**Background**

Rack-mounted uninterruptible power supplies (UPS) keep servers running through an outage. Their batteries wear out in three to five years. Service staff need a replacement battery cartridge that one person can exchange while the host keeps its load running. Two cartridges sit side by side in one host, and 20,000 are needed a year.

**Goals**

- Supply a 120 V nominal string that stores at least 500 Wh.
- Deliver 2,700 W for three minutes. The host draws up to 27 A and stops at 100 V.
- Weigh at most 25 kg.
- Exchange without undoing any fastener on the cartridge.
- Give at least 18 mm of finger room behind the handle. It must take a 350 N pull without a set and an 875 N proof pull without parting; a set is then allowed.

**Constraints**

- The bay is 198 mm wide, 152 mm high and 400 mm deep from end stop to screwed door. A full-height block fills its rear right corner, 86 mm wide and 48 mm deep, so that no cartridge goes in the wrong way round.
- The host floats the string at a constant 136 V through two power wires. It offers no data link.
- The host's flying plug is a genderless two-pole connector of the 75 A class, with a 48 x 16 mm body, engaging 27.5 mm. It reaches the right-hand 75 mm of the opening and is pushed in downward, with no more than 80 N.
- The bay earths the cartridge's outside, so neither pole may touch it.
- The cartridge is live when unplugged. The jointed test finger of IEC 61032 (probe B) must not reach a live part.
- Gas released by the cells must escape without a fan.
- It works indoors at 0 to 40 °C, and may be set down on any face during transport.

The designer's answer:

**What the host decides**

A constant 136 V float with no data link suits sealed lead-acid: sixty cells at 136/60 = 2.27 V each. A lithium iron phosphate string would need about forty cells and its own balancing and protection electronics, so I leave it.

Ten 12 V blocks in series give 120 V. A 5 Ah block measures 90 x 70 x 101 mm and weighs 1.84 kg, so ten store 120 x 5 = 600 Wh and weigh 18.4 kg. Common 7 Ah blocks weigh about 2.2 kg; ten of them leave only 3 kg for case and wiring, and these take nearly 4 kg.

At 100 V, 2,700 W means 27 A. The finished weight is 22.3 kg, or 218 N. The handle's proof load, 875 N, is four times that.

**Ten blocks round a corner block**

Ten blocks could stand upright in two columns of five. Each column is 5 x 70 = 350 mm long, and the right one must end in front of the bay's 48 mm corner block. That uses 398 of 400 mm and leaves no place for the connector. Lying two high and five long takes 450 mm.

So eight blocks lie two high and four long on the left, 360 mm in length, with their terminals facing right. Two more stand upright on the right, between connector and corner block. The width adds up as 1.2 wall, 3.7 foam, 101 block, 15 wiring aisle, 70 block, 3.9 foam and 1.2 wall: 196 mm. Behind the upright pair the case narrows to 107.5 mm for its last 50 mm, which clears the corner block.

**A case that opens at the aisle**

A lid on top would leave the lower row's terminals more than 80 mm down a slot 15 mm wide. I split the case at the aisle instead. The left shell holds eight blocks, and a side cover takes the other two away with it, which opens the aisle behind the connector.

The case is 1.2 mm galvanised steel, DX51D. Floor and top are mirror images, so one blank serves both, folded opposite ways. The left wall bends round to form the rear wall. Spot welds join these three.

The cover assembly has three tongues above and three below. They enter slots in the shell and slide 4 mm forward, so that their toes catch behind the shell's lips. Two M4 screws stop it sliding back. A row of screws would also hold it, but would need a weld nut for each.

**Keeping 18 kg of blocks still**

The two rows bear directly on the rear wall. A foam pad on the front plate, 8 mm thick in a 5.4 mm gap, takes up their length. Pads under the top have a ramped end, so that blocks slide in beneath them.

Terminals must not act as stops. A PC-ABS V0 channel, 60 x 15 x 2.5 mm, therefore covers most of the wiring of each row and bears on the block cases. Behind the channels stand two 2 mm steel cradles that hold the upright blocks and pass side load to the cover's wall. With the cartridge on its right side, eight blocks press with 8 x 1.84 x 9.81 = 144 N, or 72 N for each channel.

**A handle in 22 mm**

The case is 378 mm long, which leaves 22 mm before the door. A comfortable bar with hemmed edges is 7.2 mm thick; with 18 mm of finger room it would stand 25 mm off a flat plate. A 9 mm recess in the front plate solves this. The bar's outer face stands 19.2 mm off, and an embossed panel adds 0.5 mm.

Beside the legs the recess is only 1 mm deep, and hems as long as the bar would leave 19.2 - 7.2 + 1 = 13 mm there. The hems therefore end where the recess's walls begin. Beyond them the bar is a bare 2 mm strip, which leaves 19.2 - 2 + 1 = 18.2 mm. The outer fingers press on the hems' ends, so the edges there are rounded to 0.8 mm; tumbling dulls the handle's other cut edges.

The handle is 2 mm cold-forming strip, S355MC. Its narrowest section is the 14.5 mm wide strip at each corner. Taking the bar as built in over 69 mm, with the pull spread by the fingers, 350 x 69 / 12 = 2,010 N·mm. Divided by 9.7 mm³ this is 208 MPa, 0.59 of the 355 MPa yield. At 875 N the same working passes yield, so the handle may take a set.

Four 4 mm rivets carry the pull to the plate, and six flush 3.2 mm rivets carry it to the shell.

**A plug pushed downward**

The connector sits in a pocket at the front right. If it stood upright under a roof, the withdrawn plug would leave about 5 mm for its leads to bend. I lean it outward by 15 degrees, so that plug and leads pass in front of the top edge.

Pocket and cheek are black powder-coated DC01. The housing is PC V0, and ribs hold it 1.2 mm off the slope so that the host plug's 0.7 mm boss passes. Its four signal ways stay empty.

Each power contact is silver-plated copper, pressed by a stainless 301 leaf spring. Its narrowest strip is 4 x 1.5 mm, so 30 A, the fuse's rating, gives 5 A/mm². A rib in each shroud's mouth cuts the opening's height from about 11 to about 8 mm, against fingers.

A 30 A, 250 V DC fuse sits in the minus lead, between the connector and the first block. Insulating film lies under the lower blocks and the leads.

**Making 20,000 a year**

A press at 40 strokes a minute blanks a year's floors in 20,000 / 40 / 60 = 8.3 hours, so dies suit the sheet parts. They ask for one thickness and bend radius throughout the case, reliefs at flange ends, and laps wide enough for weld electrodes. The main folds are made on a brake.

The front plate's recess is stretched, which calls for 45 degree walls and rounded edges; its vents are pierced afterwards. The handle is coined and hemmed in a progressive die, formed on a multi-slide and tumbled before plating. The housing is moulded with cores from both ends, hence its draft. Rails are sawn from extrusion, which fixes one section along their length.

Blocks, fuse, receptacles, rivets, screws, weld nuts, ties and edge trims are bought.

**Order of assembly**

1. Weld the shell and the cover assembly in jigs.
2. Stick in liners and pads, then slide in eight blocks from the right.
3. Rivet the handle to the front plate, and the plate to the shell.
4. Push on the links and set the rails over them.
5. Screw in the pocket. Pass the crimped contacts out through its windows, click them into the housing, and screw that to the slope.
6. Tie the fuse to the lower rail. Load two blocks into the cover, and wire them with the cover beside the shell.
7. Fold the slack behind the pocket, hook in the cover, slide it forward and drive two screws.
8. Test voltage, polarity, insulation and fit.

**Check against the brief**

- 120 V and 500 Wh: met, 120 V and 600 Wh nominal.
- 2,700 W for three minutes: to be tested. The receptacles are sized for minutes, not for a steady 30 A.
- 25 kg: met, 22.3 kg.
- Bay: met, 196 x 150 x 397.7 mm over the handle. The corner step is 88.5 x 50 mm.
- No fastener undone on the cartridge: met; the host's door retains it.
- Finger room: met, 21 mm over the recess's flat floor and 18.2 mm beside the legs.
- 350 N without a set: to be tested. The bar's corners pass by the working above, but the handle's feet and the front plate bend too. 875 N: to be tested; a set is likely.
- Plug reach: met, the connector's far side is 59.4 mm from the case's right side, so at most 61.4 of 75 mm from the bay's.
- Plug force: estimated at 31 to 47 N with greased contacts, to be tested.
- Poles clear of the case: met in the layout, where the contacts keep about 6 mm from the slope and the blades about 9 mm from the floor's lip, and each cartridge gets an insulation test.
- Test finger: to be tested at the connector's mouth and the lead windows.
- Gas: met, through seven vents, three slots, four slits and the seams. On float, IEC 62485-2 asks for 28 x 0.05 x 60 x 5 / 1,000 = 0.42 cm² each at inlet and outlet; the vents give 1.4 cm² and the slots 1.9 cm².
- 0 to 40 °C, and setting down on any face: to be tested.
- 20,000 a year: not shown yet. Blanking is quick, but the hours for folding, welding and assembly must be worked out before release; tooling is not costed.

The foam needs blocks within 0.5 mm of their nominal size: four of them 0.5 mm short take 2 mm from the front pad's squeeze of 8 - 5.4 = 2.6 mm. A whole lot may be short, so the blocks are ordered to that tolerance and gauged on arrival.

design.py (build123d, millimetres) builds the pieces and their assembly, and ends with product, the parts list, where each made piece names the folder of its shop programs. Its other words: bodies: what moves as one, the first standing still; joins: how the copies of a body hold; flexible: thin and springy; cables: drawn only; order: each copy with the way it comes from, and how far; set: formed after fitting; part_of: the larger machine; in_place: wound, tied or threaded where it sits; yearly: how many are made in a year; spec: the ratings, loads, sizes and flows of such a product; turn: leaves its place by turning; tools: tool points with their payload. Part 1 of 2:

FILE: design.py
"""Slide-in UPS battery cartridge, 120 V 5 Ah: ten sealed blocks in a folded steel case."""
from math import cos, pi, radians, sin, tan

from build123d import *


UP, ABOVE, BELOW = (0, 0, 1), (Align.CENTER, Align.CENTER, Align.MIN), (Align.CENTER, Align.CENTER, Align.MAX)

# Case
W, H, L = 196, 150, 378
T, R = 1.2, 1.2  # sheet and inside bend radius
BEND, GAP, CORNER, PLAY = T + R, 0.4, 1, 0.1
SEAM, TAIL, WING, COVER_END = 119, 107.5, 47, 328  # the shell's width beside and behind the cover, the cover's two ends
LIP = 13  # of top and floor, over the left wall
TAB, SEAM_LIP = 11, 5.5  # their flanges behind the pocket and the cover; two blocks pass under the lip with 2.8 to spare
FIX = 7  # rivets, screws and welds from top and bottom
JOG, JOG_ANGLE, TONGUE = 1.5, 30, 8  # a tongue's step, its ramp and its reach
SLOT, SLOT_YS, NOTCH, SHIFT = 13.5, (95, 185, 275), 3, 4  # the cover hooks in, then slides forward by SHIFT
TOE, TUCK = 3.8, 5.5  # the front tongues are short, so that they come free before the toes
WALL_EDGE, WALL_SLOT, WALL_SLOTS = 16.5, (20, 3.2), ((296, 0), (105, 39), (105, -39))
WELD_D, WELD_DENT = 4.5, 0.1
LIP_WELDS = [L / 2 + side * y for side in (-1, 1) for y in (47, 105, 159)]
REAR_WELDS = [TAIL / 2 + 38 * i for i in (-1, 0, 1)]
COVER_WELDS, COVER_WELD_Z = [SLOT_YS[1] + 45 * i for i in range(-2, 3)], 9
EAR_Y, EAR_H, COVER_Y, COVER_HOOK = 31.5, 15, 42, 43  # hooks are measured from mid-height
SCREW_YS, SCREW_D, SCREW_HEAD = (23.5, 37.5), 4, 7
SCREW_L, SCREW_HOLE, NUT, NUT_HOLE = 6, 5.4, (7, 7, 3.5), 5  # M4 weld nuts of DIN 928
STIFFENER, STIFFENER_H = (135, 178), 7.5  # a lip under the cover's front edge

# Front plate and handle
RIVET_XS, RIVET_D, RIVET_HEAD, RIVET_CONE = [SEAM / 2 + 51.5 * i for i in (-1, 0, 1)], 3.2, 6, 120
RECESS_X, RECESS, RECESS_DEPTH, RECESS_CORNER, RECESS_R = 65.5, (51, 93), 9, 8, 3
VENT_D, VENT_ZS = 5, [-6.3 + 7.7 * i for i in range(7)]
VENT_X = RECESS_X - RECESS[0] / 2 - RECESS_DEPTH / 2
PLATE_EDGE, PLATE_STEP, PLATE_HOOK, HOOK_W = 2, 15, 45, 12
HANDLE_T, HANDLE_R, HANDLE_Z, SPAN, FINGER = 2, 1.6, 46.5, 71, 21
BAR_W, LEG_W, FOOT, PANEL, PANEL_H = 22, 14.5, (11.5, 23.5), (58.5, 9.5), 0.5
HEM, HEM_R = 8, HANDLE_R  # an open hem, as the strong strip cracks in a tighter one
HEM_L, HEM_END = RECESS[0], 0.8  # the hems end where the recess's walls begin, with round edges
STAND = FINGER - RECESS_DEPTH + 2 * (HANDLE_T + HEM_R)
HANDLE_RIVET_D, HANDLE_HOLES = 4, [(x, z) for x in (-43.3, 43.3) for z in (-6.5, 6.5)]

# Pocket
LEAN, LEDGE, BAND, CHEEK_X = 15, 13.5, 135.5, 131
LAP = 14  # room for a spot weld
FOOT_Y, SLOPE_L = (BAND - LEDGE) * tan(radians(LEAN)), (BAND - LEDGE) / cos(radians(LEAN))
SLOPE = Plane(Pos(0, FOOT_Y, LEDGE) * Rot(90 + LEAN, 0, 0))  # x across, y up the slope, z out of it
SLIT, SLITS = (19.5, 1.3), [(up, back) for up in (58.5, 110) for back in (8.3, 12.8)]
WINDOW_W, WINDOW_Y, WINDOW_UP = 11, 18, 6  # for each lead, through the corner between ledge and slope
TRIM, TRIM_WALL, LEDGE_STUB = (WINDOW_W - 1.5, 4), 0.8, 8

# Genderless two-pole connector: x across, y from tail to mouth, z from its back
PLUG_X, PLUG_UP = 160.6, 8.2
STANDOFF, FEET = 1.2, ((-19, 2), (0, 6), (19, 2))  # ribs (x, width) keep it off the slope, so that the host's plug passes
BODY_W, BODY_L, BODY_T, WAIST, NOSE_L, DRAFT = 48, 33.5, 16, 1.4, 27.5, 0.6
POLE, SHROUD_W, SHROUD_TOP, PLUG_WALL, SIDE_SLOT = 15.2, 12.4, 14.3, 1.8, 1.8
SIGNAL_X, SIGNAL_Z, TUBE_D, TUBE_BORE = 4.8, 3.9, 5.3, 2.7  # four signal ways, left empty
MOUNT_YS, STAKE_Y, DIMPLE, LEAD_IN = (8.5, 27.5), 10.5, (3.6, 0.7), 0.4
GUARD_Y, GUARD_W, GUARD_Z, LUG_D = 55, 1.8, 9.2, 3.2  # a rib in each shroud's mouth keeps fingers out
RIM, SUNK, FIELD, FIELD_AT = 3.5, 0.5, (6, 15), (12, 21.5)  # the body's sunken face and its two label fields
BOSS, BOSS_H, BOSS_RIM, EYE, CORE_W = (11, 10), 0.7, 1.2, (11, 7.5), 3.4
GRIP_YS, HEEL = (9, 27), 4  # the waist's ends, and where the body narrows to its tail
GROOVE_Y, GROOVE = 31, 1.2  # in each side, under the shoulder
ROOF = SHROUD_TOP - PLUG_WALL
WAY_W, SEAT_LIP, SEAT_PLAY, PILOT, MOUNT_HOLE = 11.4, 1.2, 0.25, 2.4, 3.2
CONTACT_T, CONTACT_R, CONTACT_W, NECK_W, CONTACT_Z = 1.5, 1.2, 7, 4, 8.2
TAIL_YS = (13, 19, 22)
BARREL, CRIMP = (25, 31.2), (NECK_W, 1)  # as crimped, a slot of 4.8 mm2 round the 5.3 mm2 of strands
COLLAR, COLLAR_CRIMP = (TAIL_YS[0], 17), (0.8, 4)  # grips the insulation
KINK_Y, HOOK_Y, CREST, HOOK_H, HOOK_R = 42, 52.5, 1.3, 3.45, 1.5
SPRING_T, SPRING_R, SPRING_W, SEAT_W, SEAT = 0.7, 2.8, 7.5, 12, (6, 29.5)
TAIL_Z = ROOF - SPRING_T - CONTACT_T
PRELOAD = 4.5  # degrees that the leaf is bent further than it sits, for about 13 N
SPRING_TIP = (HOOK_Y - CONTACT_T - 0.3, CONTACT_Z + CONTACT_T - CREST + 0.75)  # just behind the contact's hook

# Blocks and what holds them
BLOCK, BLADE, POST, BLADE_Z = (70, 90, 101), (6.35, 0.8), (22, -37), 4.2  # 12 V 5 Ah, 6.35 blades of IEC 61210
PAD, THIN, THICK, FILM = (60, 40), 5, 10, 0.5  # soft sponge to UL 94 HF-1, 15 kPa as squeezed, so that the walls stay flat
BED, PACK, RAMP = 3.7, 7, 60  # the room of a thin and of a thick pad, and the angle of the thick one's lead-in
FACE_X = T + BED + BLOCK[2]  # the terminal faces of the eight blocks in the shell
ROW_YS = [L - 2 * T - BLOCK[1] * (3.5 - i) for i in range(4)]  # they bear on the rear wall
STACK_Z, TOP_PAD_X = T + FILM + BLOCK[0], 38
RAIL, RAIL_YS = (60, 15, 2.5), (50, 318)  # a channel over each row's terminals
TIE_Y, TIE_UP, TIE_HOLE = 64, 18, 7
AISLE_X = FACE_X + RAIL[1]
FLOOR_LINER, LEAD_LINER, FRONT_PAD, FRONT_PAD_T = (100, 360), (60, 34), (50, 90), 8
BRACKET_T, BRACKET_STOP, BRACKET_TOP, BRIDGE = 2, 16, 55, (24, 4, 4)
BRACKET_W, BRACKET_L, BRACKET_H = W - T - GAP - AISLE_X, *[size + PACK + 2 * BRACKET_T for size in BLOCK[1:]]
SIDE_X, SIDE_YS, SIDE_Z = AISLE_X + BLOCK[0] / 2, (131, 267), T + BRACKET_T + BLOCK[2]  # the two blocks in the cover
FLAG_L, FLAG_OUT, WIRE_D, FUSE_D, FUSE_L = 13, 12, 4.6, 16, 60  # 10 AWG, 10 x 38 fuse of IEC 60269
LEAD_R = 20  # the leads' bend under the pocket


def fold(points, x0, x1, t=T, r=R, tip=CORNER):
    """Sheet from x0 to x1, folded along points (y, z) with the metal on their left; the first end has round corners."""
    p = [Vector(q) for q in points]
    ways = [(b - a).normalized() for a, b in zip(p, p[1:])]
    first, last = (way.rotate(Axis.Z, 90) for way in (ways[0], ways[-1]))
    with BuildPart() as sheet:
        with BuildSketch(Plane.YZ.offset(x0)):
            with BuildLine():
                for depth in (0, t):
                    at = p[0] + first * depth
                    for corner, a, b in zip(p[1:], ways, ways[1:]):
                        setback = (r + t if a.cross(b).Z > 0 else r) * tan(radians(a.get_angle(b) / 2))
                        straight = Line(at, corner - a * setback + a.rotate(Axis.Z, 90) * depth)
                        at = TangentArc(straight @ 1, corner + b * setback + b.rotate(Axis.Z, 90) * depth, tangent=a) @ 1
                    Line(at, p[-1] + last * depth)
                Line(p[0], p[0] + first * t)
                Line(p[-1], p[-1] + last * t)
            make_face()
        extrude(amount=x1 - x0, dir=(1, 0, 0))
        if tip:
            end = p[0] + first * t / 2
            fillet([sheet.edges().sort_by_distance((x, end.X, end.Y))[0] for x in (x0, x1)], tip)
    return sheet.part


def flange(a, b, up, height, tip=CORNER, over=(0, 0)):
    """A square bend whose outer corner runs from a to b; seen from up, the sheet lies on its left. Above the bend it may reach over into the corners."""
    along = Vector(b) - Vector(a)
    with BuildPart() as bent:
        add(fold([(0, height), (0, 0), (BEND + 1, 0)], 0, along.length, tip=tip))
        if any(over):
            with BuildSketch(Plane.XZ):
                add(patch(-over[0], along.length + over[1], BEND, height, CORNER))
            extrude(amount=-T)
    return Plane(a, along, up) * bent.part


def tongue(root, out, inward, width, reach=TONGUE, step=JOG):
    """A joggled tongue that leaves the sheet's edge at root and steps inward, to go behind its neighbour."""
    lead = BEND * tan(radians(JOG_ANGLE / 2))
    points = [(-reach, step), (-lead - step / tan(radians(JOG_ANGLE)), step), (-lead, 0), (1, 0)]
    return Plane(root, Vector(inward).cross(Vector(out)), inward) * fold(points, -width / 2, width / 2)


def seam_hook(y, z, inward):
    """A tongue of the cover for the slot at y. Its toe slides forward behind the shell's lip, and keeps the cover from swinging out"""
    x0, width = SEAM + GAP, SLOT - SHIFT - 2 * GAP
    tip, heel = x0 - TONGUE, y - SHIFT / 2 - width / 2
    with BuildPart() as hook:
        add(tongue((x0, y - SHIFT / 2, z), (-1, 0, 0), (0, 0, inward), width))
        with BuildSketch(Plane.XY.offset(z + inward * JOG)) as toe:
            add(patch(tip, tip + TOE, heel - SHIFT, heel + 2 * CORNER))
            add(patch(tip, x0 - BEND, heel - SHIFT, heel - T))
            fillet(toe.vertices().group_by(Axis.Y)[0], CORNER)
        extrude(amount=inward * T)
    return hook.part


def patch(u0, u1, v0, v1, r=0):
    """A rectangle by its sides."""
    with BuildSketch() as sketch:
        with Locations(((u0 + u1) / 2, (v0 + v1) / 2)):
            RectangleRounded(u1 - u0, v1 - v0, r) if r else Rectangle(u1 - u0, v1 - v0)
    return sketch.sketch


def side(x, spots):
    """Places (y, z) on a face at x that looks to the right."""
    return [Pos(x, y, z) * Rot(0, 90, 0) for y, z in spots]


def front(y, spots):
    """Places (x, z) on a face at y that looks to the front."""
    return [Pos(x, y, z) * Rot(90, 0, 0) for x, z in spots]


def make_floor():
    y0, y1, x1, step = T + BEND, L - BEND, W - T - BEND, COVER_END - T - GAP
    with BuildPart() as floor:
        with BuildSketch() as plan:
            Polygon((BEND, y0), (x1, y0), (x1, WING), (SEAM - BEND, WING), (SEAM - BEND, step), (TAIL - BEND, step), (TAIL - BEND, y1), (BEND, y1), align=None)
            fillet([plan.vertices().sort_by_distance(p)[0] for p in ((SEAM, WING), (TAIL, step))], 2 * CORNER)
        extrude(amount=T)
        add(flange((0, y1, 0), (0, y0, 0), UP, LIP, over=(BEND - GAP, BEND - GAP)))  # laps over the left wall
        add(flange((BEND, T, 0), (SEAM - NOTCH, T, 0), UP, LIP))
        add(flange((BEND, T, 0), (x1, T, 0), UP, TAB))
        add(flange((W - T, y0, 0), (W - T, WING - NOTCH, 0), UP, TAB))
        add(flange((SEAM, WING + NOTCH, 0), (SEAM, step, 0), UP, SEAM_LIP))
        add(flange((TAIL, step + NOTCH, 0), (TAIL, y1, 0), UP, SEAM_LIP))
        add(flange((TAIL - BEND, L, 0), (BEND, L, 0), UP, LIP))  # laps over the rear wall
        with Locations([(SEAM, y, 0) for y in SLOT_YS]):
            Box(2 * NOTCH, SLOT, 2 * (JOG + T + GAP), mode=Mode.SUBTRACT)
        with Locations(front(T, [(x, FIX) for x in RIVET_XS])):
            Hole((RIVET_D + PLAY) / 2, 2 * T)
        with Locations(side(W - T, [(y, FIX) for y in SCREW_YS])):
            Hole(NUT_HOLE / 2, T)
        with Locations(side(0, [(y, FIX) for y in LIP_WELDS]) + front(L, [(x, FIX) for x in REAR_WELDS])):
            Hole(WELD_D / 2, WELD_DENT)
    return floor.part


def make_top():
    return mirror(make_floor(), Plane.XY)


def make_left_wall():
    half, end, y0, y1 = H / 2 - WALL_EDGE, L - T, T + BEND, L - T - BEND
    with BuildPart() as wall:
        add(Plane.XY.rotated((0, -90, 0)) * fold([(T, -LAP), (T, 0), (end, 0), (end, -2 * BEND)][::-1], -half, half, tip=0))
        with BuildSketch(Plane.XZ.offset(-end)) as rear:  # rear wall, spot-welded inside the lips of top and floor
            add(patch(2 * BEND, TAIL - BEND, BEND - H / 2, H / 2 - BEND, CORNER))
            add(patch(BEND, 2 * BEND, -half, half))
            fillet([rear.vertices().sort_by_distance((2 * BEND, z))[0] for z in (-half, half)], 2 * CORNER)
        extrude(amount=T)
        back = H / 2 - SEAM_LIP - GAP  # closes the shell behind the cover
        add(flange((TAIL, end, -back), (TAIL, end, back), (0, -1, 0), L - COVER_END))
        for way in (1, -1):
            add(tongue((0, (y0 + y1) / 2, way * half), (0, 0, way), (1, 0, 0), y1 - y0 - 2 * NOTCH, WALL_EDGE - BEND - GAP, T))
        with BuildSketch(Plane.YZ):
            with Locations(WALL_SLOTS):
                SlotOverall(*WALL_SLOT)
        extrude(amount=T, mode=Mode.SUBTRACT)
    return wall.part


def dish(skin):
    """All that lies before the front plate's outer face (skin 0) or inner face (skin T)."""
    grow = RECESS_DEPTH + skin * tan(radians(22.5))
    with BuildPart() as form:
        with BuildSketch(Plane.XZ.offset(-skin)):
            with Locations((RECESS_X, 0)):
                RectangleRounded(RECESS[0] + 2 * grow, RECESS[1] + 2 * grow, RECESS_CORNER + grow)
        extrude(amount=-RECESS_DEPTH, taper=45)
        fillet(form.edges().group_by(Axis.Y)[-1], RECESS_R + skin)
        rim = form.faces().sort_by(Axis.Y)[0].bounding_box()
        with Locations((SEAM / 2, skin, 0)):
            Box(2 * SEAM, 20, 2 * H, align=(Align.CENTER, Align.MAX, Align.CENTER))
        fillet([e for e in form.edges().filter_by_position(Axis.Y, skin - 0.01, skin + 0.01) if e.length <= rim.size.Z], RECESS_R + T - skin)
    return form.part


def plate_outline():
    top, step = H / 2 - PLATE_EDGE, H / 2 - PLATE_STEP
    with BuildSketch() as outline:
        add(patch(BEND, SEAM - T, -top, top, CORNER))
        add(patch(0, SEAM, -step, step, CORNER))
        with Locations((SEAM, PLATE_HOOK), (SEAM, -PLATE_HOOK)):
            RectangleRounded(2 * NOTCH, HOOK_W + 2 * GAP, T / 2, mode=Mode.SUBTRACT)
        with Locations((SEAM, step + T), (SEAM, -step - T)):
            RectangleRounded(2 * NOTCH, 2 * T, T / 2, mode=Mode.SUBTRACT)
    return outline.sketch


def make_front_plate():
    with BuildPart() as plate:
        with BuildSketch(Plane.XZ):
            add(plate_outline())
        extrude(amount=-RECESS_DEPTH - T)
        add(dish(T), mode=Mode.INTERSECT)
        add(dish(0), mode=Mode.SUBTRACT)
        with Locations([Pos(VENT_X, RECESS_DEPTH / 2, z) * Rot(0, 0, 45) * Rot(90, 0, 0) for z in VENT_ZS]):
            Hole(VENT_D / 2, 2 * T)
        with Locations(front(0, RIVETS)):
            CounterSinkHole((RIVET_D + PLAY) / 2, RIVET_HEAD / 2, 2 * T, RIVET_CONE)
        with Locations(front(0, HANDLE_RIVETS)):
            Hole((HANDLE_RIVET_D + PLAY) / 2, 2 * T)
    return plate.part


def hemmed_bar():
    """The middle of the handle's bar, with its edges hemmed for the fingers."""
    t, edge = HANDLE_T, BAR_W / 2 - HANDLE_T - HEM_R
    with BuildPart() as bar:
        with BuildSketch(Plane.YZ.offset(-HEM_L / 2)):
            with Locations((0, STAND - t - HEM_R)):
                SlotCenterToCenter(2 * edge, 2 * (t + HEM_R))
                SlotCenterToCenter(2 * edge, 2 * HEM_R, mode=Mode.SUBTRACT)
            add(patch(HEM - BAR_W / 2, BAR_W / 2 - HEM, 0, STAND - t), mode=Mode.SUBTRACT)
        extrude(amount=HEM_L)
        fillet(bar.edges().filter_by(Axis.Y).group_by(Axis.Z)[-1], HEM_END)  # runs on round the hems
    return bar.part


def make_handle():
    t, leg, toe = HANDLE_T, SPAN / 2, SPAN / 2 + HANDLE_R + FOOT[0]
    with BuildPart() as handle:
        bridge = [(toe, t), (leg, t), (leg, STAND), (-leg, STAND), (-leg, t), (-toe, t)]
        add(Rot(0, 0, 90) * fold(bridge, -LEG_W / 2, LEG_W / 2, t, HANDLE_R, 0))
        with BuildSketch():
            with Locations((toe - FOOT[0] / 2, 0), (FOOT[0] / 2 - toe, 0)):
                RectangleRounded(*FOOT, HANDLE_R)
        extrude(amount=t)
        add(hemmed_bar())
        for z, mode in ((STAND, Mode.ADD), (STAND - t, Mode.SUBTRACT)):  # embossed panel
            with BuildSketch(Plane.XY.offset(z)):
                RectangleRounded(PANEL[0] + 2 * PANEL_H, PANEL[1] + 2 * PANEL_H, 1 + PANEL_H)
            extrude(amount=PANEL_H, taper=45, mode=mode)
        with Locations(HANDLE_HOLES):
            Hole((HANDLE_RIVET_D + GAP) / 2, t)
    return handle.part


def on_slope(x, up, out=0):
    return SLOPE.from_local_coords((x, up, out))


def make_pocket():
    x0, x1, top, ledge_end = SEAM + GAP, W - BEND, H - T - GAP, EAR_Y - GAP
    left, low, high, inward = CHEEK_X + BEND, 2.2, SLOPE_L - 2, -SLOPE.z_dir
    with BuildPart() as pocket:
        add(fold([(0, top), (0, BAND), (FOOT_Y, LEDGE), (0, LEDGE), (0, GAP)], left, x1, tip=0))
        add(fold([(ledge_end, LEDGE), (0, LEDGE), (0, GAP)], x0, left, tip=0))
        with BuildSketch(Plane.XZ):
            add(patch(x0, x1, BAND + 2 * GAP, top))
        extrude(amount=-T)
        fillet([e for e in pocket.edges().filter_by(Axis.Y) if abs(e.length - T) < 0.01 and not 2 * GAP < e.center().Z < top - GAP], CORNER)
        add(flange((W, ledge_end, LEDGE), (W, BEND, LEDGE), (0, 0, -1), LEDGE - GAP, over=(0, BEND)))
        add(flange(on_slope(CHEEK_X, LAP / 2), on_slope(CHEEK_X, SLOPE_L - LAP / 2), inward, LAP))  # for the cheek's welds
        add(flange(on_slope(W, high), on_slope(W, low), inward, BEND + 1, 0))
        a, b = on_slope(W, low, -BEND), on_slope(W, high, -BEND)
        rear, ear = COVER_Y - GAP, H - EAR_H - GAP
        with BuildSketch(Plane.YZ.offset(W)) as cheek:
            Polygon((a.Y, a.Z), (rear, a.Z), (rear, ear), (ledge_end, ear), (ledge_end, H - GAP), (b.Y, H - GAP), (b.Y, b.Z), align=None)
            fillet(cheek.vertices().sort_by(Axis.Y)[-2:] + cheek.vertices().group_by(Axis.X)[-1], CORNER)
            with Locations((COVER_Y, H / 2 + COVER_HOOK), (COVER_Y, H / 2 - COVER_HOOK)):
                RectangleRounded(2 * (NOTCH + GAP), HOOK_W + 4 * GAP, T / 2, mode=Mode.SUBTRACT)
            with Locations([tuple(on_slope(W, up, -back))[1:] for up, back in SLITS]):
                SlotOverall(*SLIT, rotation=90 + LEAN, mode=Mode.SUBTRACT)
        extrude(amount=-T)
        with Locations(POCKET_SCREWS):
            CounterSinkHole(SCREW_HOLE / 2, SCREW_HEAD / 2, 2 * T, 90)
        with Locations([PLUG * Pos(0, y, -STANDOFF) for y in MOUNT_YS]):
            Hole(MOUNT_HOLE / 2, 2 * T)
        with BuildSketch(Plane.XY.offset(LEDGE + T)):  # the leads' windows; behind the cheek the ledge keeps away from the terminals
            for x in POLE_XS:
                add(patch(x - WINDOW_W / 2, x + WINDOW_W / 2, WINDOW_Y, WING, 2 * CORNER))
            add(patch(TAIL, CHEEK_X - 2 * T, LEDGE_STUB, WING, 2 * CORNER))
        extrude(amount=-3 * T, mode=Mode.SUBTRACT)
        with BuildSketch(SLOPE):
            for x in POLE_XS:
                add(patch(x - WINDOW_W / 2, x + WINDOW_W / 2, -T, WINDOW_UP, T / 2))
        extrude(amount=2 * T, both=True, mode=Mode.SUBTRACT)
    return pocket.part


def make_cheek():  # a piece of its own, spot-welded to the pocket
    x0, z0, z1 = SEAM + GAP, LEDGE + GAP, BAND - 2 * GAP
    with BuildPart() as cheek:
        add(flange((CHEEK_X, 0, z1), (CHEEK_X, 0, z0), (0, 1, 0), BEND + 1, 0))
        with BuildSketch(Plane.XZ) as strip:
            add(patch(x0, CHEEK_X - BEND, z0, z1))
            fillet(strip.vertices().group_by(Axis.X)[0], CORNER)
        extrude(amount=-T)
        with BuildSketch(Plane.YZ.offset(CHEEK_X)) as web:
            Polygon((BEND, z0), (FOOT_Y + LAP, z0), (LAP, z1), (BEND, z1), align=None)
            fillet(web.vertices().sort_by(Axis.X)[-2:], CORNER)
        extrude(amount=-T)
        for z in (-PLATE_HOOK, PLATE_HOOK):
            add(tongue((x0, 0, H / 2 + z), (-1, 0, 0), (0, 1, 0), HOOK_W))
    return cheek.part

def make_cover():
    x0, y0, y1, z0, z1 = SEAM + GAP, WING + GAP, COVER_END - BEND, T / 2, H - BEND
    with BuildPart() as cover:
        with BuildSketch(Plane.YZ.offset(W)) as wall:
            Polygon((EAR_Y, z0), (y1, z0), (y1, z1), (y0 - 2 * T, z1), (y0 - 2 * T, H - T / 2), (EAR_Y, H - T / 2), (EAR_Y, H - EAR_H),
                    (COVER_Y, H - EAR_H), (COVER_Y, EAR_H), (EAR_Y, EAR_H), align=None)
            fillet(wall.vertices().group_by(Axis.X)[0], CORNER)
        extrude(amount=-T)
        add(flange((W, y0, H), (W, y1, H), (-1, 0, 0), BEND + 1, 0))
        with BuildSketch(Plane.XY.offset(H)):
            add(patch(x0, W - BEND, y0, COVER_END - T))
            add(patch(STIFFENER[0] - 2 * T, STIFFENER[1] + 2 * T, WING, y0 + BEND), mode=Mode.SUBTRACT)
        extrude(amount=-T)
        add(flange((STIFFENER[1], y0, H), (STIFFENER[0], y0, H), (0, 0, -1), STIFFENER_H))
        add(flange((W, COVER_END, z1), (W, COVER_END, z0), (-1, 0, 0), W - TAIL - GAP))  # rear wall
        for y in SLOT_YS:
            add(seam_hook(y, H, -1))
        for z in (-COVER_HOOK, COVER_HOOK):
            add(tongue((W, COVER_Y, H / 2 + z), (0, -1, 0), (-1, 0, 0), HOOK_W, TUCK))
        with Locations(COVER_SCREWS):
            CounterSinkHole(SCREW_HOLE / 2, SCREW_HEAD / 2, 2 * T, 90)
        with Locations(side(W, [(y, COVER_WELD_Z) for y in COVER_WELDS])):
            Hole(WELD_D / 2, WELD_DENT)
    return cover.part


def make_tray():  # the cover's bottom
    x0, y0, y1 = SEAM + GAP, WING + GAP, COVER_END - T - GAP
    with BuildPart() as tray:
        with BuildSketch() as bottom:
            add(patch(x0, W - T - BEND, y0, y1))
            fillet(bottom.vertices().group_by(Axis.X)[0], CORNER)
        extrude(amount=T)
        add(flange((W - T, y0, 0), (W - T, y1 - BEND, 0), UP, EAR_H))
        for y in SLOT_YS:
            add(seam_hook(y, 0, 1))
    return tray.part


def make_bracket():  # cradles a block in the cover, and props the rails against the cover's wall
    t, (long, wide, high) = BRACKET_T, BRIDGE
    with BuildPart() as bracket:
        cradle = [(-BRACKET_L, BRACKET_STOP), (-BRACKET_L, 0), (0, 0), (0, BRACKET_H), (-BRACKET_TOP, BRACKET_H)]
        add(fold(cradle, -BRACKET_W / 2, BRACKET_W / 2, t, t, 0))
        with BuildSketch(Plane.XZ):  # clears the tray's flange
            add(patch(-BRACKET_W, BEND - BRACKET_W / 2, -t, BRACKET_STOP + t, CORNER))
        extrude(amount=BRACKET_L, mode=Mode.SUBTRACT)
        fillet(bracket.edges().filter_by(Axis.Z).group_by(Axis.Z)[-1] + bracket.edges().filter_by(Axis.Y).group_by(Axis.Y)[0].group_by(Axis.Z)[-1], 2 * CORNER)
        mitre = t * tan(radians(22.5))
        for z, base, mode in ((BRACKET_H, long + mitre, Mode.ADD), (BRACKET_H - t, long - mitre, Mode.SUBTRACT)):  # bridge for a cable tie
            with BuildSketch(Plane.YZ):
                with Locations((-BRACKET_TOP / 2, z)):
                    Trapezoid(base, high, 45, align=(Align.CENTER, Align.MIN))
            extrude(amount=wide / 2, both=True, mode=mode)
    return bracket.part


def drafted(sketch, start, end, tip=0, flare=0):
    """A sketch in the connector's (x, z), drawn from y = start to end and tapering that way; tip chamfers its end, flare widens its start."""
    plane, way = Plane.XZ.offset(-start), (0, end - start, 0)
    with BuildPart() as prism:
        extrude(plane * sketch, abs(end - start), dir=way, taper=DRAFT)
        if tip:
            chamfer(prism.faces().sort_by(Axis((0, 0, 0), way))[-1].edges(), tip)
        if flare:
            extrude(plane * Face(sketch.wire().offset_2d(flare)), 1.5 * flare, dir=way, taper=45)
    return prism.part


def housing_ways():
    """What the cores from the tail leave open in the connector's body and shrouds."""
    ease, stop = BODY_L * tan(radians(DRAFT)), BODY_L - 2
    with BuildPart() as ways:
        add(drafted(patch(POLE - WAY_W / 2, POLE + WAY_W / 2, PLUG_WALL + 0.6, ROOF - SPRING_T - SEAT_PLAY - SEAT_LIP, 0.5), 0, stop))
        add(drafted(patch(POLE - SHROUD_W / 2 + PLUG_WALL - ease, POLE + SHROUD_W / 2 - PLUG_WALL + ease, CONTACT_Z - ease, ROOF + ease), 0, GUARD_Y))
        with BuildSketch(Plane.XZ):  # the spring's seat
            add(patch(POLE - (SEAT_W + SEAT_PLAY) / 2, POLE + (SEAT_W + SEAT_PLAY) / 2, ROOF - SPRING_T - SEAT_PLAY, ROOF))
        extrude(amount=-SEAT[1])
        add(drafted(patch(SIGNAL_X - 1.7, SIGNAL_X + 3.2, PLUG_WALL, BODY_T - PLUG_WALL - 0.4, 1), 0, stop))
        add(drafted(patch(-1.4, 1.4, PLUG_WALL, BODY_T - PLUG_WALL - 0.4, 1), 0, MOUNT_YS[0] - 3))
        with Locations(front(BODY_L, [(SIGNAL_X, BODY_T / 2 + z) for z in (-SIGNAL_Z, SIGNAL_Z)])):
            Cylinder(1, BODY_L - stop, align=ABOVE)
        mirror(about=Plane.YZ)
    return ways.part


def make_housing(staked=True):
    mid, mouth, ease = BODY_T / 2, BODY_L + NOSE_L, NOSE_L * tan(radians(DRAFT))
    x0, x1, half = POLE - SHROUD_W / 2, POLE + SHROUD_W / 2, BODY_W / 2
    hood, back, halfway = x1 + PLUG_WALL, BODY_T - SHROUD_TOP, BODY_L + NOSE_L / 2 - GAP
    with BuildPart() as housing:
        with BuildSketch(Plane.XY.offset(mid)):  # the body, waisted for finger and thumb right across its sides
            with BuildLine():
                Polyline((0, -3 * HEEL), (half - 2 * HEEL, -3 * HEEL), (half, HEEL), (half, GRIP_YS[0]))
                SagittaArc((half, GRIP_YS[0]), (half, GRIP_YS[1]), WAIST)
                Polyline((half, GRIP_YS[1]), (half, mouth), (0, mouth))
                mirror(about=Plane.YZ)
            make_face()
        extrude(amount=mid, both=True, taper=1)
        fillet(housing.edges().group_by(Axis.Z)[-1], 1.2)
        Box(BODY_W, BODY_L, BODY_T, align=(Align.CENTER, Align.MIN, Align.MIN), mode=Mode.INTERSECT)
        with BuildSketch(Plane.XY.offset(mid)):
            with Locations((-half, GROOVE_Y), (half, GROOVE_Y)):
                Rectangle(2 * GROOVE, GROOVE)
        extrude(amount=mid, both=True, taper=-1, mode=Mode.SUBTRACT)
        with BuildSketch():
            for x, wide in FEET:
                add(patch(x - wide / 2, x + wide / 2, HEEL, BODY_L - 2, 0.5))
        extrude(amount=-STANDOFF, taper=2)
        with BuildSketch(Plane.XY.offset(BODY_T)):  # sunken face inside a rim
            add(patch(RIM - half, half - RIM, 2, BODY_L - 2, 1.5))
            with Locations((0, MOUNT_YS[1] + 2)):
                SlotOverall(*EYE, rotation=90, mode=Mode.SUBTRACT)
        extrude(amount=-SUNK, mode=Mode.SUBTRACT)
        with BuildSketch(Plane.XY.offset(BODY_T - SUNK)):
            with Locations(FIELD_AT):
                RectangleRounded(*FIELD, 0.5)
            mirror(about=Plane.YZ)
        extrude(amount=-SUNK / 2, mode=Mode.SUBTRACT)
        with BuildSketch(Plane.XY.offset(BODY_T - SUNK)):  # square boss round the lower screw
            with Locations((0, MOUNT_YS[0])):
                RectangleRounded(*BOSS, 1.5)
        extrude(amount=SUNK + BOSS_H)
        with BuildSketch(Plane.XY.offset(BODY_T + BOSS_H)):
            with Locations((0, MOUNT_YS[0])):
                RectangleRounded(BOSS[0] - 2 * BOSS_RIM, BOSS[1] - 2 * BOSS_RIM, 1)
                Circle(MOUNT_HOLE / 2 + 1, mode=Mode.SUBTRACT)
        extrude(amount=-1, mode=Mode.SUBTRACT)
        for z, deep in ((BODY_T, 1 - mid), (-STANDOFF, STANDOFF + mid - 1)):  # cored between the bosses
            with BuildSketch(Plane.XY.offset(z)):
                add(patch(-CORE_W / 2, CORE_W / 2, MOUNT_YS[0] + BOSS[1] / 2, MOUNT_YS[1] + 2 - EYE[0] / 2, 0.5))
            extrude(amount=deep, taper=1, mode=Mode.SUBTRACT)
        with Locations([(0, y, mid) for y in MOUNT_YS]):  # pilot holes, cored from both faces
            Cone(PILOT / 2 + 0.1, PILOT / 2, mid + STANDOFF, align=BELOW, mode=Mode.SUBTRACT)
            Cone(PILOT / 2, PILOT / 2 + 0.1, mid + 1, align=ABOVE, mode=Mode.SUBTRACT)
        with Locations([(0, y, BODY_T + BOSS_H) for y in MOUNT_YS]):
            Hole(MOUNT_HOLE / 2, 2.5)
        # The nose: shrouds and tubes in front go into the hood of the same housing, turned over.
        add(drafted(patch(-hood, hood, back - PLUG_WALL + 0.2, mid - SIDE_SLOT / 2, 1), BODY_L, mouth))
        add(drafted(patch(0.1 - x0, x0 - 0.1, mid - 3, mid - 0.1), BODY_L, mouth))
        add(drafted(patch(-0.75, 0.75, mid - 1, mid + 5), BODY_L, halfway))  # key
        add(drafted(patch(-0.9, 0.9, mid - 5.2, mid + 1), mouth, halfway + GAP), mode=Mode.SUBTRACT)
        inner, bore = SHROUD_W / 2 - PLUG_WALL, TUBE_D / 2 + 0.1
        with BuildSketch() as web:  # ties shroud to hood over half their length, and enters the other's side slot
            add(patch(x1 - PLUG_WALL + 0.2, x1 - 0.1, mid - 0.75, mid + 2))
            add(patch(x1 - 0.1, hood - 0.2, mid - 2, mid + 0.75))
        for way, webbing in ((1, web.sketch), (-1, mirror(web.sketch, Plane.YZ, mode=Mode.PRIVATE))):
            pole, signal = Pos(way * POLE, 0), Pos(way * SIGNAL_X, 0)
            add(drafted(pole * patch(-SHROUD_W / 2 - 0.15, SHROUD_W / 2 + 0.15, back - 0.15, mid + 2, 0.8), mouth, BODY_L, flare=LEAD_IN), mode=Mode.SUBTRACT)
            add(drafted(signal * patch(-bore, bore, mid - SIGNAL_Z - bore, mid + bore, bore - 0.2), mouth, BODY_L), mode=Mode.SUBTRACT)
            add(drafted(pole * patch(-SHROUD_W / 2, SHROUD_W / 2, mid + SIDE_SLOT / 2, SHROUD_TOP, 0.8), BODY_L, mouth, tip=LEAD_IN))
            add(drafted(pole * patch(-inner, inner, mid, ROOF), mouth, GUARD_Y), mode=Mode.SUBTRACT)
            add(drafted(pole * patch(-GUARD_W / 2, GUARD_W / 2, GUARD_Z, ROOF + 1), GUARD_Y, mouth, tip=LEAD_IN))
            add(drafted(webbing, BODY_L, halfway, tip=LEAD_IN))
            with Locations(front(BODY_L, [(way * SIGNAL_X, mid + SIGNAL_Z)])):
                Cone(TUBE_D / 2 - ease, TUBE_D / 2, NOSE_L, align=BELOW)
                Cone(TUBE_BORE / 2, TUBE_BORE / 2 - ease, NOSE_L, align=BELOW, mode=Mode.SUBTRACT)
        add(housing_ways(), mode=Mode.SUBTRACT)
        if staked:  # a punch sinks two blind dimples, and so pushes a lug into each spring's hole
            with Locations((-POLE, STAKE_Y), (POLE, STAKE_Y)):
                with Locations((0, 0, BODY_T - SUNK)):
                    Hole(DIMPLE[0] / 2, DIMPLE[1])
                with Locations((0, 0, ROOF - SPRING_T)):
                    Cylinder(LUG_D / 2, 2 * SPRING_T, align=ABOVE)
    return housing.part


def make_contact(crimped=True):  # lies on the housing's ledge; its raised tail bears under the spring's seat, so that the nose can't drop
    t, r, low = CONTACT_T, CONTACT_R, CONTACT_Z - CREST
    tail = [*zip(TAIL_YS, (TAIL_Z, TAIL_Z, CONTACT_Z)), (BARREL[1] + t, CONTACT_Z)]
    blade = [(BARREL[1] + t, CONTACT_Z), (KINK_Y, CONTACT_Z), (HOOK_Y, low), (HOOK_Y, low + HOOK_H)]
    with BuildPart() as contact:
        add(fold(tail, -NECK_W / 2, NECK_W / 2, t, r, 0))
        add(fold(blade, -CONTACT_W / 2, CONTACT_W / 2, t, HOOK_R, 0.8))
        for (y0, y1), z, (flat, bore) in ((BARREL, CONTACT_Z, CRIMP), (COLLAR, TAIL_Z, COLLAR_CRIMP)):
            with BuildSketch(Plane.XZ.offset(-y0)):
                if crimped:
                    with Locations((0, z - bore / 2)):
                        SlotCenterToCenter(flat, bore + 2 * t)
                        SlotCenterToCenter(flat, bore, mode=Mode.SUBTRACT)
                else:  # the wings leave the die as an open U, 6.4 wide inside
                    leg, half = (2 * flat + pi * (bore + t) - NECK_W - pi * (r + t / 2)) / 2, NECK_W / 2 + r
                    add(patch(-half - t, half + t, -z, z + t, r + t))
                    add(patch(-half, half, -z, z, r), mode=Mode.SUBTRACT)
                    add(patch(-CONTACT_W, CONTACT_W, -z, z - r - leg), mode=Mode.SUBTRACT)
            extrude(amount=y0 - y1)
    return contact.part


def make_spring():  # its seat slides into the housing and is staked there, and its tip holds the contact by the hook
    z = ROOF - SPRING_T
    with BuildPart() as spring:
        add(fold([(SEAT[1], z), (SEAT[1] + 1.5, z), SPRING_TIP], -SPRING_W / 2, SPRING_W / 2, SPRING_T, SPRING_R, 0))
        with BuildSketch(Plane.XY.offset(z)):
            add(patch(-SEAT_W / 2, SEAT_W / 2, *SEAT, 0.5))
            with Locations((0, STAKE_Y)):
                Circle(LUG_D / 2, mode=Mode.SUBTRACT)
        extrude(amount=SPRING_T)
    return spring.part


def make_flat(size, thick):  # flat pads and insulating liners
    with BuildPart() as flat:
        with BuildSketch():
            RectangleRounded(*size, 3)
        extrude(amount=thick)
    return flat.part


def make_thick_pad():  # a block that slides in meets its ramp first
    half = PAD[0] / 2
    with BuildPart() as pad:
        with BuildSketch(Plane.XZ):
            Polygon((-half, 0), (half, 0), (half - THICK * tan(radians(RAMP)), THICK), (-half, THICK), align=None)
        extrude(amount=PAD[1] / 2, both=True)
    return pad.part


def make_rail():  # its legs bear on the blocks' cases, above and below the terminals and links that it covers
    wide, deep, wall = RAIL
    with BuildPart() as rail:
        with BuildSketch(Plane.YZ):
            add(patch(-wide / 2, wide / 2, 0, deep))
            add(patch(wall - wide / 2, wide / 2 - wall, wall, deep), mode=Mode.SUBTRACT)
        extrude(amount=RAIL_YS[1] - RAIL_YS[0])
        with Locations(TIE_HOLES):
            Hole(TIE_HOLE / 2)
    return rail.part


def make_block():  # its terminal face is z = 0, both blades at -y, plus at +x
    with BuildPart() as block:
        Box(*BLOCK, align=BELOW)
        fillet(block.edges(), 2)
        add(Pos(*POST) * Rot(0, 0, 180) * fold([(-10, BLADE_Z), (0, BLADE_Z), (0, 0)], -BLADE[0] / 2, BLADE[0] / 2, BLADE[1], 0.8))
        mirror(about=Plane.YZ)
    return block.part


def make_receptacle():  # insulated flag receptacle
    with BuildPart() as flag:
        Box(FLAG_L, BLADE[0] + 3, 4.4, align=(Align.MIN, Align.CENTER, Align.CENTER))
        Box(8, BLADE[0], BLADE[1] - 0.04, align=(Align.MIN, Align.CENTER, Align.CENTER), mode=Mode.SUBTRACT)
        with Locations(front(FLAG_OUT, [(FLAG_L - 2, 0)])):
            Cylinder(WIRE_D / 2 + 0.4, FLAG_OUT, align=ABOVE)
    return flag.part


def make_fuse():
    with BuildPart() as fuse:
        Cylinder(FUSE_D / 2, FUSE_L, rotation=(90, 0, 0))
        chamfer(fuse.edges().filter_by(GeomType.CIRCLE), 3)
    return fuse.part


def make_tie(wide, high, base):
    """A cable tie round a bundle that lies on a strip of thickness base"""
    low = -base - wide / 20
    with BuildPart() as tie:
        with BuildSketch(Plane.XZ):
            with Locations((0, (low + high) / 2)):
                SlotOverall(high - low + 2.4, wide + 2.4, rotation=90)
                SlotOverall(high - low, wide, rotation=90, mode=Mode.SUBTRACT)
        extrude(amount=1.8, both=True)
        with Locations((0, 0, high)):
            Box(6.4, 6.2, 4.6, align=ABOVE)
    return tie.part


def make_trim():  # on the upper edge of a lead's window
    long, high = TRIM
    with BuildPart() as trim:
        with BuildSketch(Plane.YZ):
            add(patch(-TRIM_WALL, high - TRIM_WALL, -T - TRIM_WALL, TRIM_WALL, TRIM_WALL / 2))
            add(patch(0, high, -T, 0), mode=Mode.SUBTRACT)
        extrude(amount=long / 2, both=True)
    return trim.part


def make_rivet(d, grip, head):
    """A blind rivet as set, with the stub of its mandrel; head is the outline from the bore to the shank."""
    with BuildPart() as rivet:
        with BuildSketch(Plane.XZ):
            Polygon((0, -1.5), (0.3 * d, -1.5), *head, (d / 2, -grip), (0.72 * d, -grip), (0.72 * d, -grip - 0.5 * d), (0.5 * d, -grip - d), (0, -grip - d), align=None)
        revolve(axis=Axis.Z)
    return rivet.part


def make_flush_rivet():
    sink = (RIVET_HEAD - RIVET_D) / 2 / tan(radians(RIVET_CONE / 2))
    return make_rivet(RIVET_D, 2 * T, [(0.3 * RIVET_D, 0.2), (RIVET_HEAD / 2 - 0.3, 0.2), (RIVET_HEAD / 2, 0), (RIVET_D / 2, -sink)])


def make_dome_rivet():
    return make_rivet(HANDLE_RIVET_D, HANDLE_T + T, [(0.3 * HANDLE_RIVET_D, 1.4), (2.8, 1.2), (4.2, 0.6), (4.2, 0), (HANDLE_RIVET_D / 2, 0)])


def make_nut():
    with BuildPart() as nut:
        Box(*NUT, align=BELOW)
        Hole(SCREW_D / 2)
    return nut.part


def make_screw(d, length, flush):
    """A cross-head screw: with a small 90-degree head for sheet, or a pan-head tapping screw."""
    head = [(SCREW_HEAD / 2, 0), (d / 2, (d - SCREW_HEAD) / 2)] if flush else [(1.8, 2.4), (2.75, 1.3), (2.75, 0), (d / 2, 0)]
    with BuildPart() as screw:
        with BuildSketch(Plane.XZ):
            Polygon((0, head[0][1]), *head, (d / 2, 0.5 - length), (d / 2 - 0.5, -length), (0, -length), align=None)
        revolve(axis=Axis.Z)
        for plane in (Plane.XZ, Plane.YZ):
            with BuildSketch(plane):
                Polygon((-d / 2, head[0][1]), (0, head[0][1] - 0.55 * d), (d / 2, head[0][1]), align=None)
            extrude(amount=0.4, both=True, mode=Mode.SUBTRACT)
    return screw.part


# Where things sit
PLUG = SLOPE.location * Pos(PLUG_X, PLUG_UP, STANDOFF)
POLES, POLE_XS = [PLUG * Pos(x, 0) for x in (-POLE, POLE)], (PLUG_X - POLE, PLUG_X + POLE)  # plus, minus
POCKET_SCREWS, COVER_SCREWS = [side(W, [(y, FIX), (y, H - FIX)]) for y in SCREW_YS]
RIVETS = [(x, way * (H / 2 - FIX)) for way in (-1, 1) for x in RIVET_XS]
HANDLE_RIVETS = [(RECESS_X + x, HANDLE_Z - H / 2 + z) for x, z in HANDLE_HOLES]
MID = Pos(0, 0, H / 2)
LOWER, UPPER = [[Pos(FACE_X, y, STACK_Z + z) * Rot(0, 90, 0) for y in ROW_YS] for z in (-BLOCK[0] / 2, BLOCK[0] / 2)]
UPRIGHT = [Pos(SIDE_X, y, SIDE_Z) * Rot(0, 0, 180) for y in SIDE_YS]
BLOCKS = UPPER + LOWER[::-1] + UPRIGHT[::-1]  # in the order of the string, from minus to plus
FLAGS = [block * Pos(way * POST[0], POST[1] + 2, BLADE_Z + BLADE[1] / 2) * Rot(0, 90 - 90 * way, 90) for block in BLOCKS for way in (-1, 1)]
BRACKETS = [block * Pos((BLOCK[0] - BRACKET_W) / 2, BLOCK[1] / 2 + PACK + BRACKET_T, T - SIDE_Z) for block in UPRIGHT]
RAILS = [Plane((AISLE_X, RAIL_YS[0], block.position.Z), (0, 1, 0), (-1, 0, 0)).location for block in (LOWER[0], UPPER[0])]
TIE_HOLES = [(TIE_Y - RAIL_YS[0] + way * TIE_HOLE, -TIE_UP, 0) for way in (-1, 1)]
FUSE_TIE = Pos(AISLE_X, TIE_Y, LOWER[0].position.Z + TIE_UP) * Plane.YZ.location
FUSE = FUSE_TIE * Pos(0, 0, FUSE_D / 2)
LEAD_TIES = [bracket * Pos(0, -BRACKET_TOP / 2, BRACKET_H + BRIDGE[2]) for bracket in BRACKETS]
THIN_PADS = [*[Pos(T, y, STACK_Z) * Rot(0, 90, 0) for y in ROW_YS],  # left wall
             *[Pos(W - T, y, STACK_Z) * Rot(0, -90, 90) for y in SIDE_YS]]  # cover
THICK_PADS = [*[Pos(TOP_PAD_X, y, H - T) * Rot(180, 0, 0) for y in ROW_YS],  # top, near the wall that holds it down
              *[bracket * Pos(0, PAD[1] / 2 + CORNER - BRACKET_TOP, BRACKET_H - BRACKET_T) * Rot(180, 0, 0) for bracket in BRACKETS],
              *[bracket * Pos(0, -BRACKET_T, PAD[1] / 2 + PACK) * Rot(90, 0, 0) for bracket in BRACKETS]]

if __name__ == "__main__":
    block, flag, thin, thick = make_block(), make_receptacle(), make_flat(PAD, THIN), make_thick_pad()
    bracket, contact, spring, rail, trim = make_bracket(), make_contact(), make_spring(), make_rail(), make_trim()
    flush, dome, nut, tie = make_flush_rivet(), make_dome_rivet(), make_nut(), make_tie(2 * WIRE_D, 1.5 * WIRE_D, BRACKET_T)
    screw, tapping = make_screw(SCREW_D, SCREW_L, True), make_screw(2.9, 13, False)
    assembly = Compound(children=[
        make_floor(),  # Floor
        Pos(0, 0, H) * make_top(),  # Top
        MID * make_left_wall(),  # Left wall
        MID * make_front_plate(),  # Front plate
        front(0, [(RECESS_X, HANDLE_Z)])[0] * make_handle(),  # Handle
        make_pocket(),  # Pocket
        make_cheek(),  # Pocket cheek
        make_cover(),  # Side cover
        make_tray(),  # Cover tray
        *[place * bracket for place in BRACKETS],  # Block bracket
        PLUG * make_housing(),  # Connector housing
        *[place * contact for place in POLES],  # Contact
        *[place * spring for place in POLES],  # Contact spring
        Pos(TAIL / 2, (RECESS_DEPTH + L) / 2, T) * make_flat(FLOOR_LINER, FILM),  # Floor liner
        Pos(PLUG_X, WING - LEAD_LINER[1] / 2, T) * make_flat(LEAD_LINER, FILM),  # Lead liner
        *[place * rail for place in RAILS],  # Terminal rail
        Pos(RECESS_X, RECESS_DEPTH + T, H / 2) * Rot(-90, 0, 0) * make_flat(FRONT_PAD, FRONT_PAD_T),  # Front pad
        *[place * thin for place in THIN_PADS],  # Thin pad
        *[place * thick for place in THICK_PADS],  # Thick pad
        *[place * block for place in BLOCKS],  # Battery
        *[place * flag for place in FLAGS],  # Receptacle
        FUSE * make_fuse(),  # Fuse
        FUSE_TIE * make_tie(FUSE_D, FUSE_D + WIRE_D, RAIL[2]),  # Fuse tie
        *[place * tie for place in LEAD_TIES],  # Lead tie
        *[SLOPE.location * Pos(x, WINDOW_UP) * trim for x in POLE_XS],  # Edge trim
        *[MID * place * flush for place in front(0, RIVETS)],  # Plate rivet
        *[MID * place * dome for place in front(-HANDLE_T, HANDLE_RIVETS)],  # Handle rivet
        *[place * Pos(0, 0, -2 * T) * nut for place in POCKET_SCREWS + COVER_SCREWS],  # Weld nut
        *[place * screw for place in POCKET_SCREWS + COVER_SCREWS],  # Side screw
        *[PLUG * Pos(0, y, -STANDOFF - T) * Rot(180, 0, 0) * tapping for y in MOUNT_YS],  # Connector screw
    ])


def copies(name, *numbers):
    return [f"{name}-{n}" for n in numbers]


def put(names, *path):
    return {"put": names, "path": path} if path else {"put": names}


def barrel(n):
    """Where the wire leaves receptacle n, and which way."""
    place = FLAGS[n - 1]
    return (place * Pos(FLAG_L - 2, FLAG_OUT)).position, Plane(place).y_dir


def wire(colour, start, bends, end):
    return {"d": WIRE_D, "finish": f"{colour} PVC", "through": [["case", at, way] for at, way in (start, *bends, (end[0], -Vector(end[1])))]}


def link(n):
    """From the plus of block n to the minus of the next in its row."""
    (a, out), (b, back) = barrel(2 * n), barrel(2 * n + 1)
    along = Vector(0, b.Y - a.Y).normalized()
    return wire("black", (a, out), [(a + (out + along) * 10, along), (b + (back - along) * 10, along)], (b, back))


def lead(pole):
    """From a contact through its window, and round to lie on the liner."""
    crimp, tail = [(POLES[pole] * Pos(0, y, TAIL_Z - COLLAR_CRIMP[1] / 2)).position for y in (COLLAR[1], 0)]
    return (crimp, DOWN), (tail, DOWN), (tail + Vector(0, cos(radians(LEAN)), sin(radians(LEAN)) - 1) * LEAD_R, BACK)


def tied(n, way):
    """The place of the left (-1) or right (1) wire in the tie on bracket n."""
    return LEAD_TIES[n].position + Vector(way, 0, 1) * WIRE_D / 2


def loop(way):
    """From the fuse's tie to the first bracket's, with slack behind the pocket for the cover to stand 90 beside the shell."""
    bow = [((160, 56, 86), (1, -0.3, 1.2)), ((174, 52, 112), (-0.1, 0.3, 1)), ((163, 76, 124), (-0.4, 1, -0.2))]
    return [(FUSE.position + (FUSE_D / 2 + 2, -way * WIRE_D / 2, 0), UP), *[(Vector(at) + Vector(to).cross(Vector(-1, 0, 1.5)).normalized() * way * 3, to) for at, to in bow], (tied(0, way), BACK)]


def rise(n, way):
    """Where the wire of receptacle n in the cover has turned toward the front."""
    at, out = barrel(n)
    return at + out * 7.5 + (0, -9, 5), Vector(0, 1, -0.55) * way


STEEL = {"material": "galvanised steel DX51D", "finish": "galvanised steel"}
BLACK = {"material": "steel DC01", "finish": "#211e1d paint"}
TIE = {"bought": "cable tie 3.6 x 140, nylon, 180 N", "material": "pa66", "finish": "natural white nylon", "grams": 0.7, "flexible": True}
RIGHT, ACROSS, FRONT, ABOVE_CASE = (120, 0, 0), (220, 0, 0), (0, -40, 0), (0, 0, 130)
HOP = (0, 0, SEAM_LIP)  # the lower blocks are lifted over the floor's lip
OUT, DOWN, BACK = SLOPE.z_dir, -SLOPE.y_dir, Vector(0, 1, 0)
TURN = 8  # radius of the link between the rows
PIVOT = (PLUG * Pos(0, TAIL_YS[1], ROOF - SPRING_T)).position  # a contact tilts about its tail as its nose rides over the ledge
product = {
    "name": "UPS battery cartridge", "yearly": 20000, "part_of": "rack UPS",
    "pieces": {
        "Floor": {"folder": "floor", **STEEL}, "Top": {"folder": "top", **STEEL}, "Left wall": {"folder": "left_wall", **STEEL},
        "Front plate": {"folder": "front_plate", **STEEL},
        "Handle": {"folder": "handle", "material": "structural steel S355", "finish": "zinc steel"},  # cold-forming strip S355MC of EN 10149-2, for its bends and hems
        "Pocket": {"folder": "pocket", **BLACK}, "Pocket cheek": {"folder": "cheek", **BLACK},
        "Side cover": {"folder": "cover", **STEEL}, "Cover tray": {"folder": "tray", **STEEL}, "Block bracket": {"folder": "bracket", **STEEL},
        "Connector housing": {"folder": "housing", "material": "PC V0", "finish": "black plastic", "set": True},
        "Contact": {"folder": "contact", "material": "copper", "finish": "silver", "set": True},  # its nose gets a film of contact grease
        "Contact spring": {"folder": "spring", "material": "stainless spring steel 301", "finish": "stainless steel", "flexible": True},
        "Floor liner": {"folder": "floor_liner", "material": "PC V0", "finish": "white plastic", "flexible": True},
        "Lead liner": {"folder": "lead_liner", "material": "PC V0", "finish": "black plastic", "flexible": True},
        "Terminal rail": {"folder": "rail", "material": "PC-ABS V0", "finish": "grey plastic"},
        "Front pad": {"folder": "front_pad", "material": "foam", "finish": "dark grey foam"},
        "Thin pad": {"folder": "thin_pad", "material": "foam", "finish": "dark grey foam"},
        "Thick pad": {"folder": "thick_pad", "material": "foam", "finish": "dark grey foam"},
        "Battery": {"bought": "sealed lead-acid battery 12 V 5 Ah, 90 x 70 x 101 each within 0.5, 6.35 blades", "material": "ABS", "finish": "black plastic", "grams": 1840},
        "Receptacle": {"bought": "insulated flag receptacle 6.35 x 0.8, 10 AWG crimp terminal", "material": "brass C260", "finish": "yellow plastic", "grams": 2},
        "Fuse": {"bought": "fuse 10 x 38, 30 A 250 V DC, in an insulated in-line holder", "material": "PA6 V0", "finish": "black plastic", "grams": 25},
        "Fuse tie": TIE, "Lead tie": TIE,
        "Edge trim": {"bought": "PVC edge trim, U 2.8 x 4 for 1.2 sheet, clip-on, cut to length", "material": "PVC", "finish": "black plastic", "grams": 0.1, "flexible": True},
        "Plate rivet": {"bought": "steel blind rivet 3.2 x 6, countersunk, grip 1.5 to 3", "set": True, "material": "mild steel", "finish": "zinc steel", "grams": 0.6},
        "Handle rivet": {"bought": "steel blind rivet 4 x 8, dome, zinc steel, grip 2.5 to 4.5", "set": True, "material": "mild steel", "finish": "zinc steel", "grams": 1.2},
        "Weld nut": {"bought": "square weld nut M4, DIN 928, plain", "material": "mild steel", "finish": "steel", "grams": 1,
                     "threads": [{"male": False, "d": SCREW_D, "pitch": 0.7, "from": [0, 0, 0], "to": [0, 0, -NUT[2]]}]},
        "Side screw": {"bought": "countersunk cross-head screw M4x6, small head 7 x 1.5, with thread lock patch", "material": "steel", "finish": "zinc steel", "grams": 0.7,
                       "threads": [{"male": True, "d": SCREW_D, "pitch": 0.7, "from": [0, 0, (SCREW_D - SCREW_HEAD) / 2], "to": [0, 0, -SCREW_L]}]},
        "Connector screw": {"bought": "pan-head tapping screw 2.9x13 for plastics", "material": "steel", "finish": "zinc steel", "grams": 0.8,
                            "threads": [{"male": True, "d": 2.9, "pitch": -1.3, "from": [0, 0, 0], "to": [0, 0, -13]}]},
    },
    "bodies": {"case": []},
    "joins": [
        *[[a, b, "weld"] for a, b in (("Floor-1", "Left wall-1"), ("Top-1", "Left wall-1"), ("Pocket cheek-1", "Pocket-1"), ("Cover tray-1", "Side cover-1"),
                                      ("Block bracket-1", "Cover tray-1"), ("Block bracket-2", "Cover tray-1"))],  # spot welds; a jig pins top and floor by their rivet holes
        *[[f"Weld nut-{n + 1}", on, "weld"] for n, on in enumerate(["Floor-1", "Top-1"] * 2)],  # projection welds
        *[[f"Thin pad-{n + 1}", on, "glue"] for n, on in enumerate(["Left wall-1"] * 4 + ["Side cover-1"] * 2)],  # pads and liners are self-adhesive
        *[[f"Thick pad-{n + 1}", on, "glue"] for n, on in enumerate(["Top-1"] * 4 + copies("Block bracket", 1, 2, 1, 2))],
        ["Front pad-1", "Front plate-1", "glue"], ["Floor liner-1", "Floor-1", "glue"], ["Lead liner-1", "Floor-1", "glue"],
        ["Terminal rail-1", "Battery-7", "glue"], ["Terminal rail-2", "Battery-2", "glue"],  # hot melt, until the cover clamps them
        *[[f"Receptacle-{n + 1}", f"Battery-{n // 2 + 1}", "press"] for n in range(len(FLAGS))],  # they grip by rolled springs and a dimple
        *[[f"Contact spring-{n}", "Connector housing-1", "stake"] for n in (1, 2)],
        *[[f"Contact spring-{n}", f"Contact-{n}", "snap"] for n in (1, 2)],  # only the steel leaf bends
        *[[f"Edge trim-{n}", "Pocket-1", "clamp"] for n in (1, 2)],
        ["Fuse tie-1", "Fuse-1", "tie"], ["Fuse tie-1", "Terminal rail-1", "tie"], *[[f"Lead tie-{n}", f"Block bracket-{n}", "tie"] for n in (1, 2)],
    ],
    "cables": [  # minus lead, fuse, upper row, lower row, rear side block, front side block, plus lead
        wire("black", lead(1)[0], [*lead(1)[1:], ((152, 66, 10), (-1, 0.1, 0.1))], (FUSE.position - (0, 0, FUSE_L / 2), (0, 0, -1))),
        wire("black", (FUSE.position + (0, 0, FUSE_L / 2), UP), [((122, 44, 101), (-1, -0.9, 0.5))], barrel(1)),
        *[link(n) for n in (1, 2, 3, 5, 6, 7)],
        wire("black", barrel(8), [(barrel(8)[0] + (0, TURN, TURN), BACK), (barrel(8)[0] + (0, 2 * TURN, 0), (0, 0, -1)),
                                  (barrel(9)[0] + (0, 2 * TURN, 0), (0, 0, -1)), (barrel(9)[0] + (0, TURN, -TURN), -BACK)], barrel(9)),
        wire("black", barrel(16), [((125, 45, 39), (1, 0.4, 0.25)), *loop(1), (tied(1, 1), BACK), rise(17, 1)], barrel(17)),
        wire("black", barrel(18), [rise(18, -1), (tied(1, -1), -BACK), (barrel(19)[0] + (-12, 16, 2), (0, -1, -0.2))], barrel(19)),
        wire("red", lead(0)[0], [*lead(0)[1:], ((143, 63, 24), (-0.1, 0.2, 1)), *loop(-1), rise(20, 1)], barrel(20)),
    ],
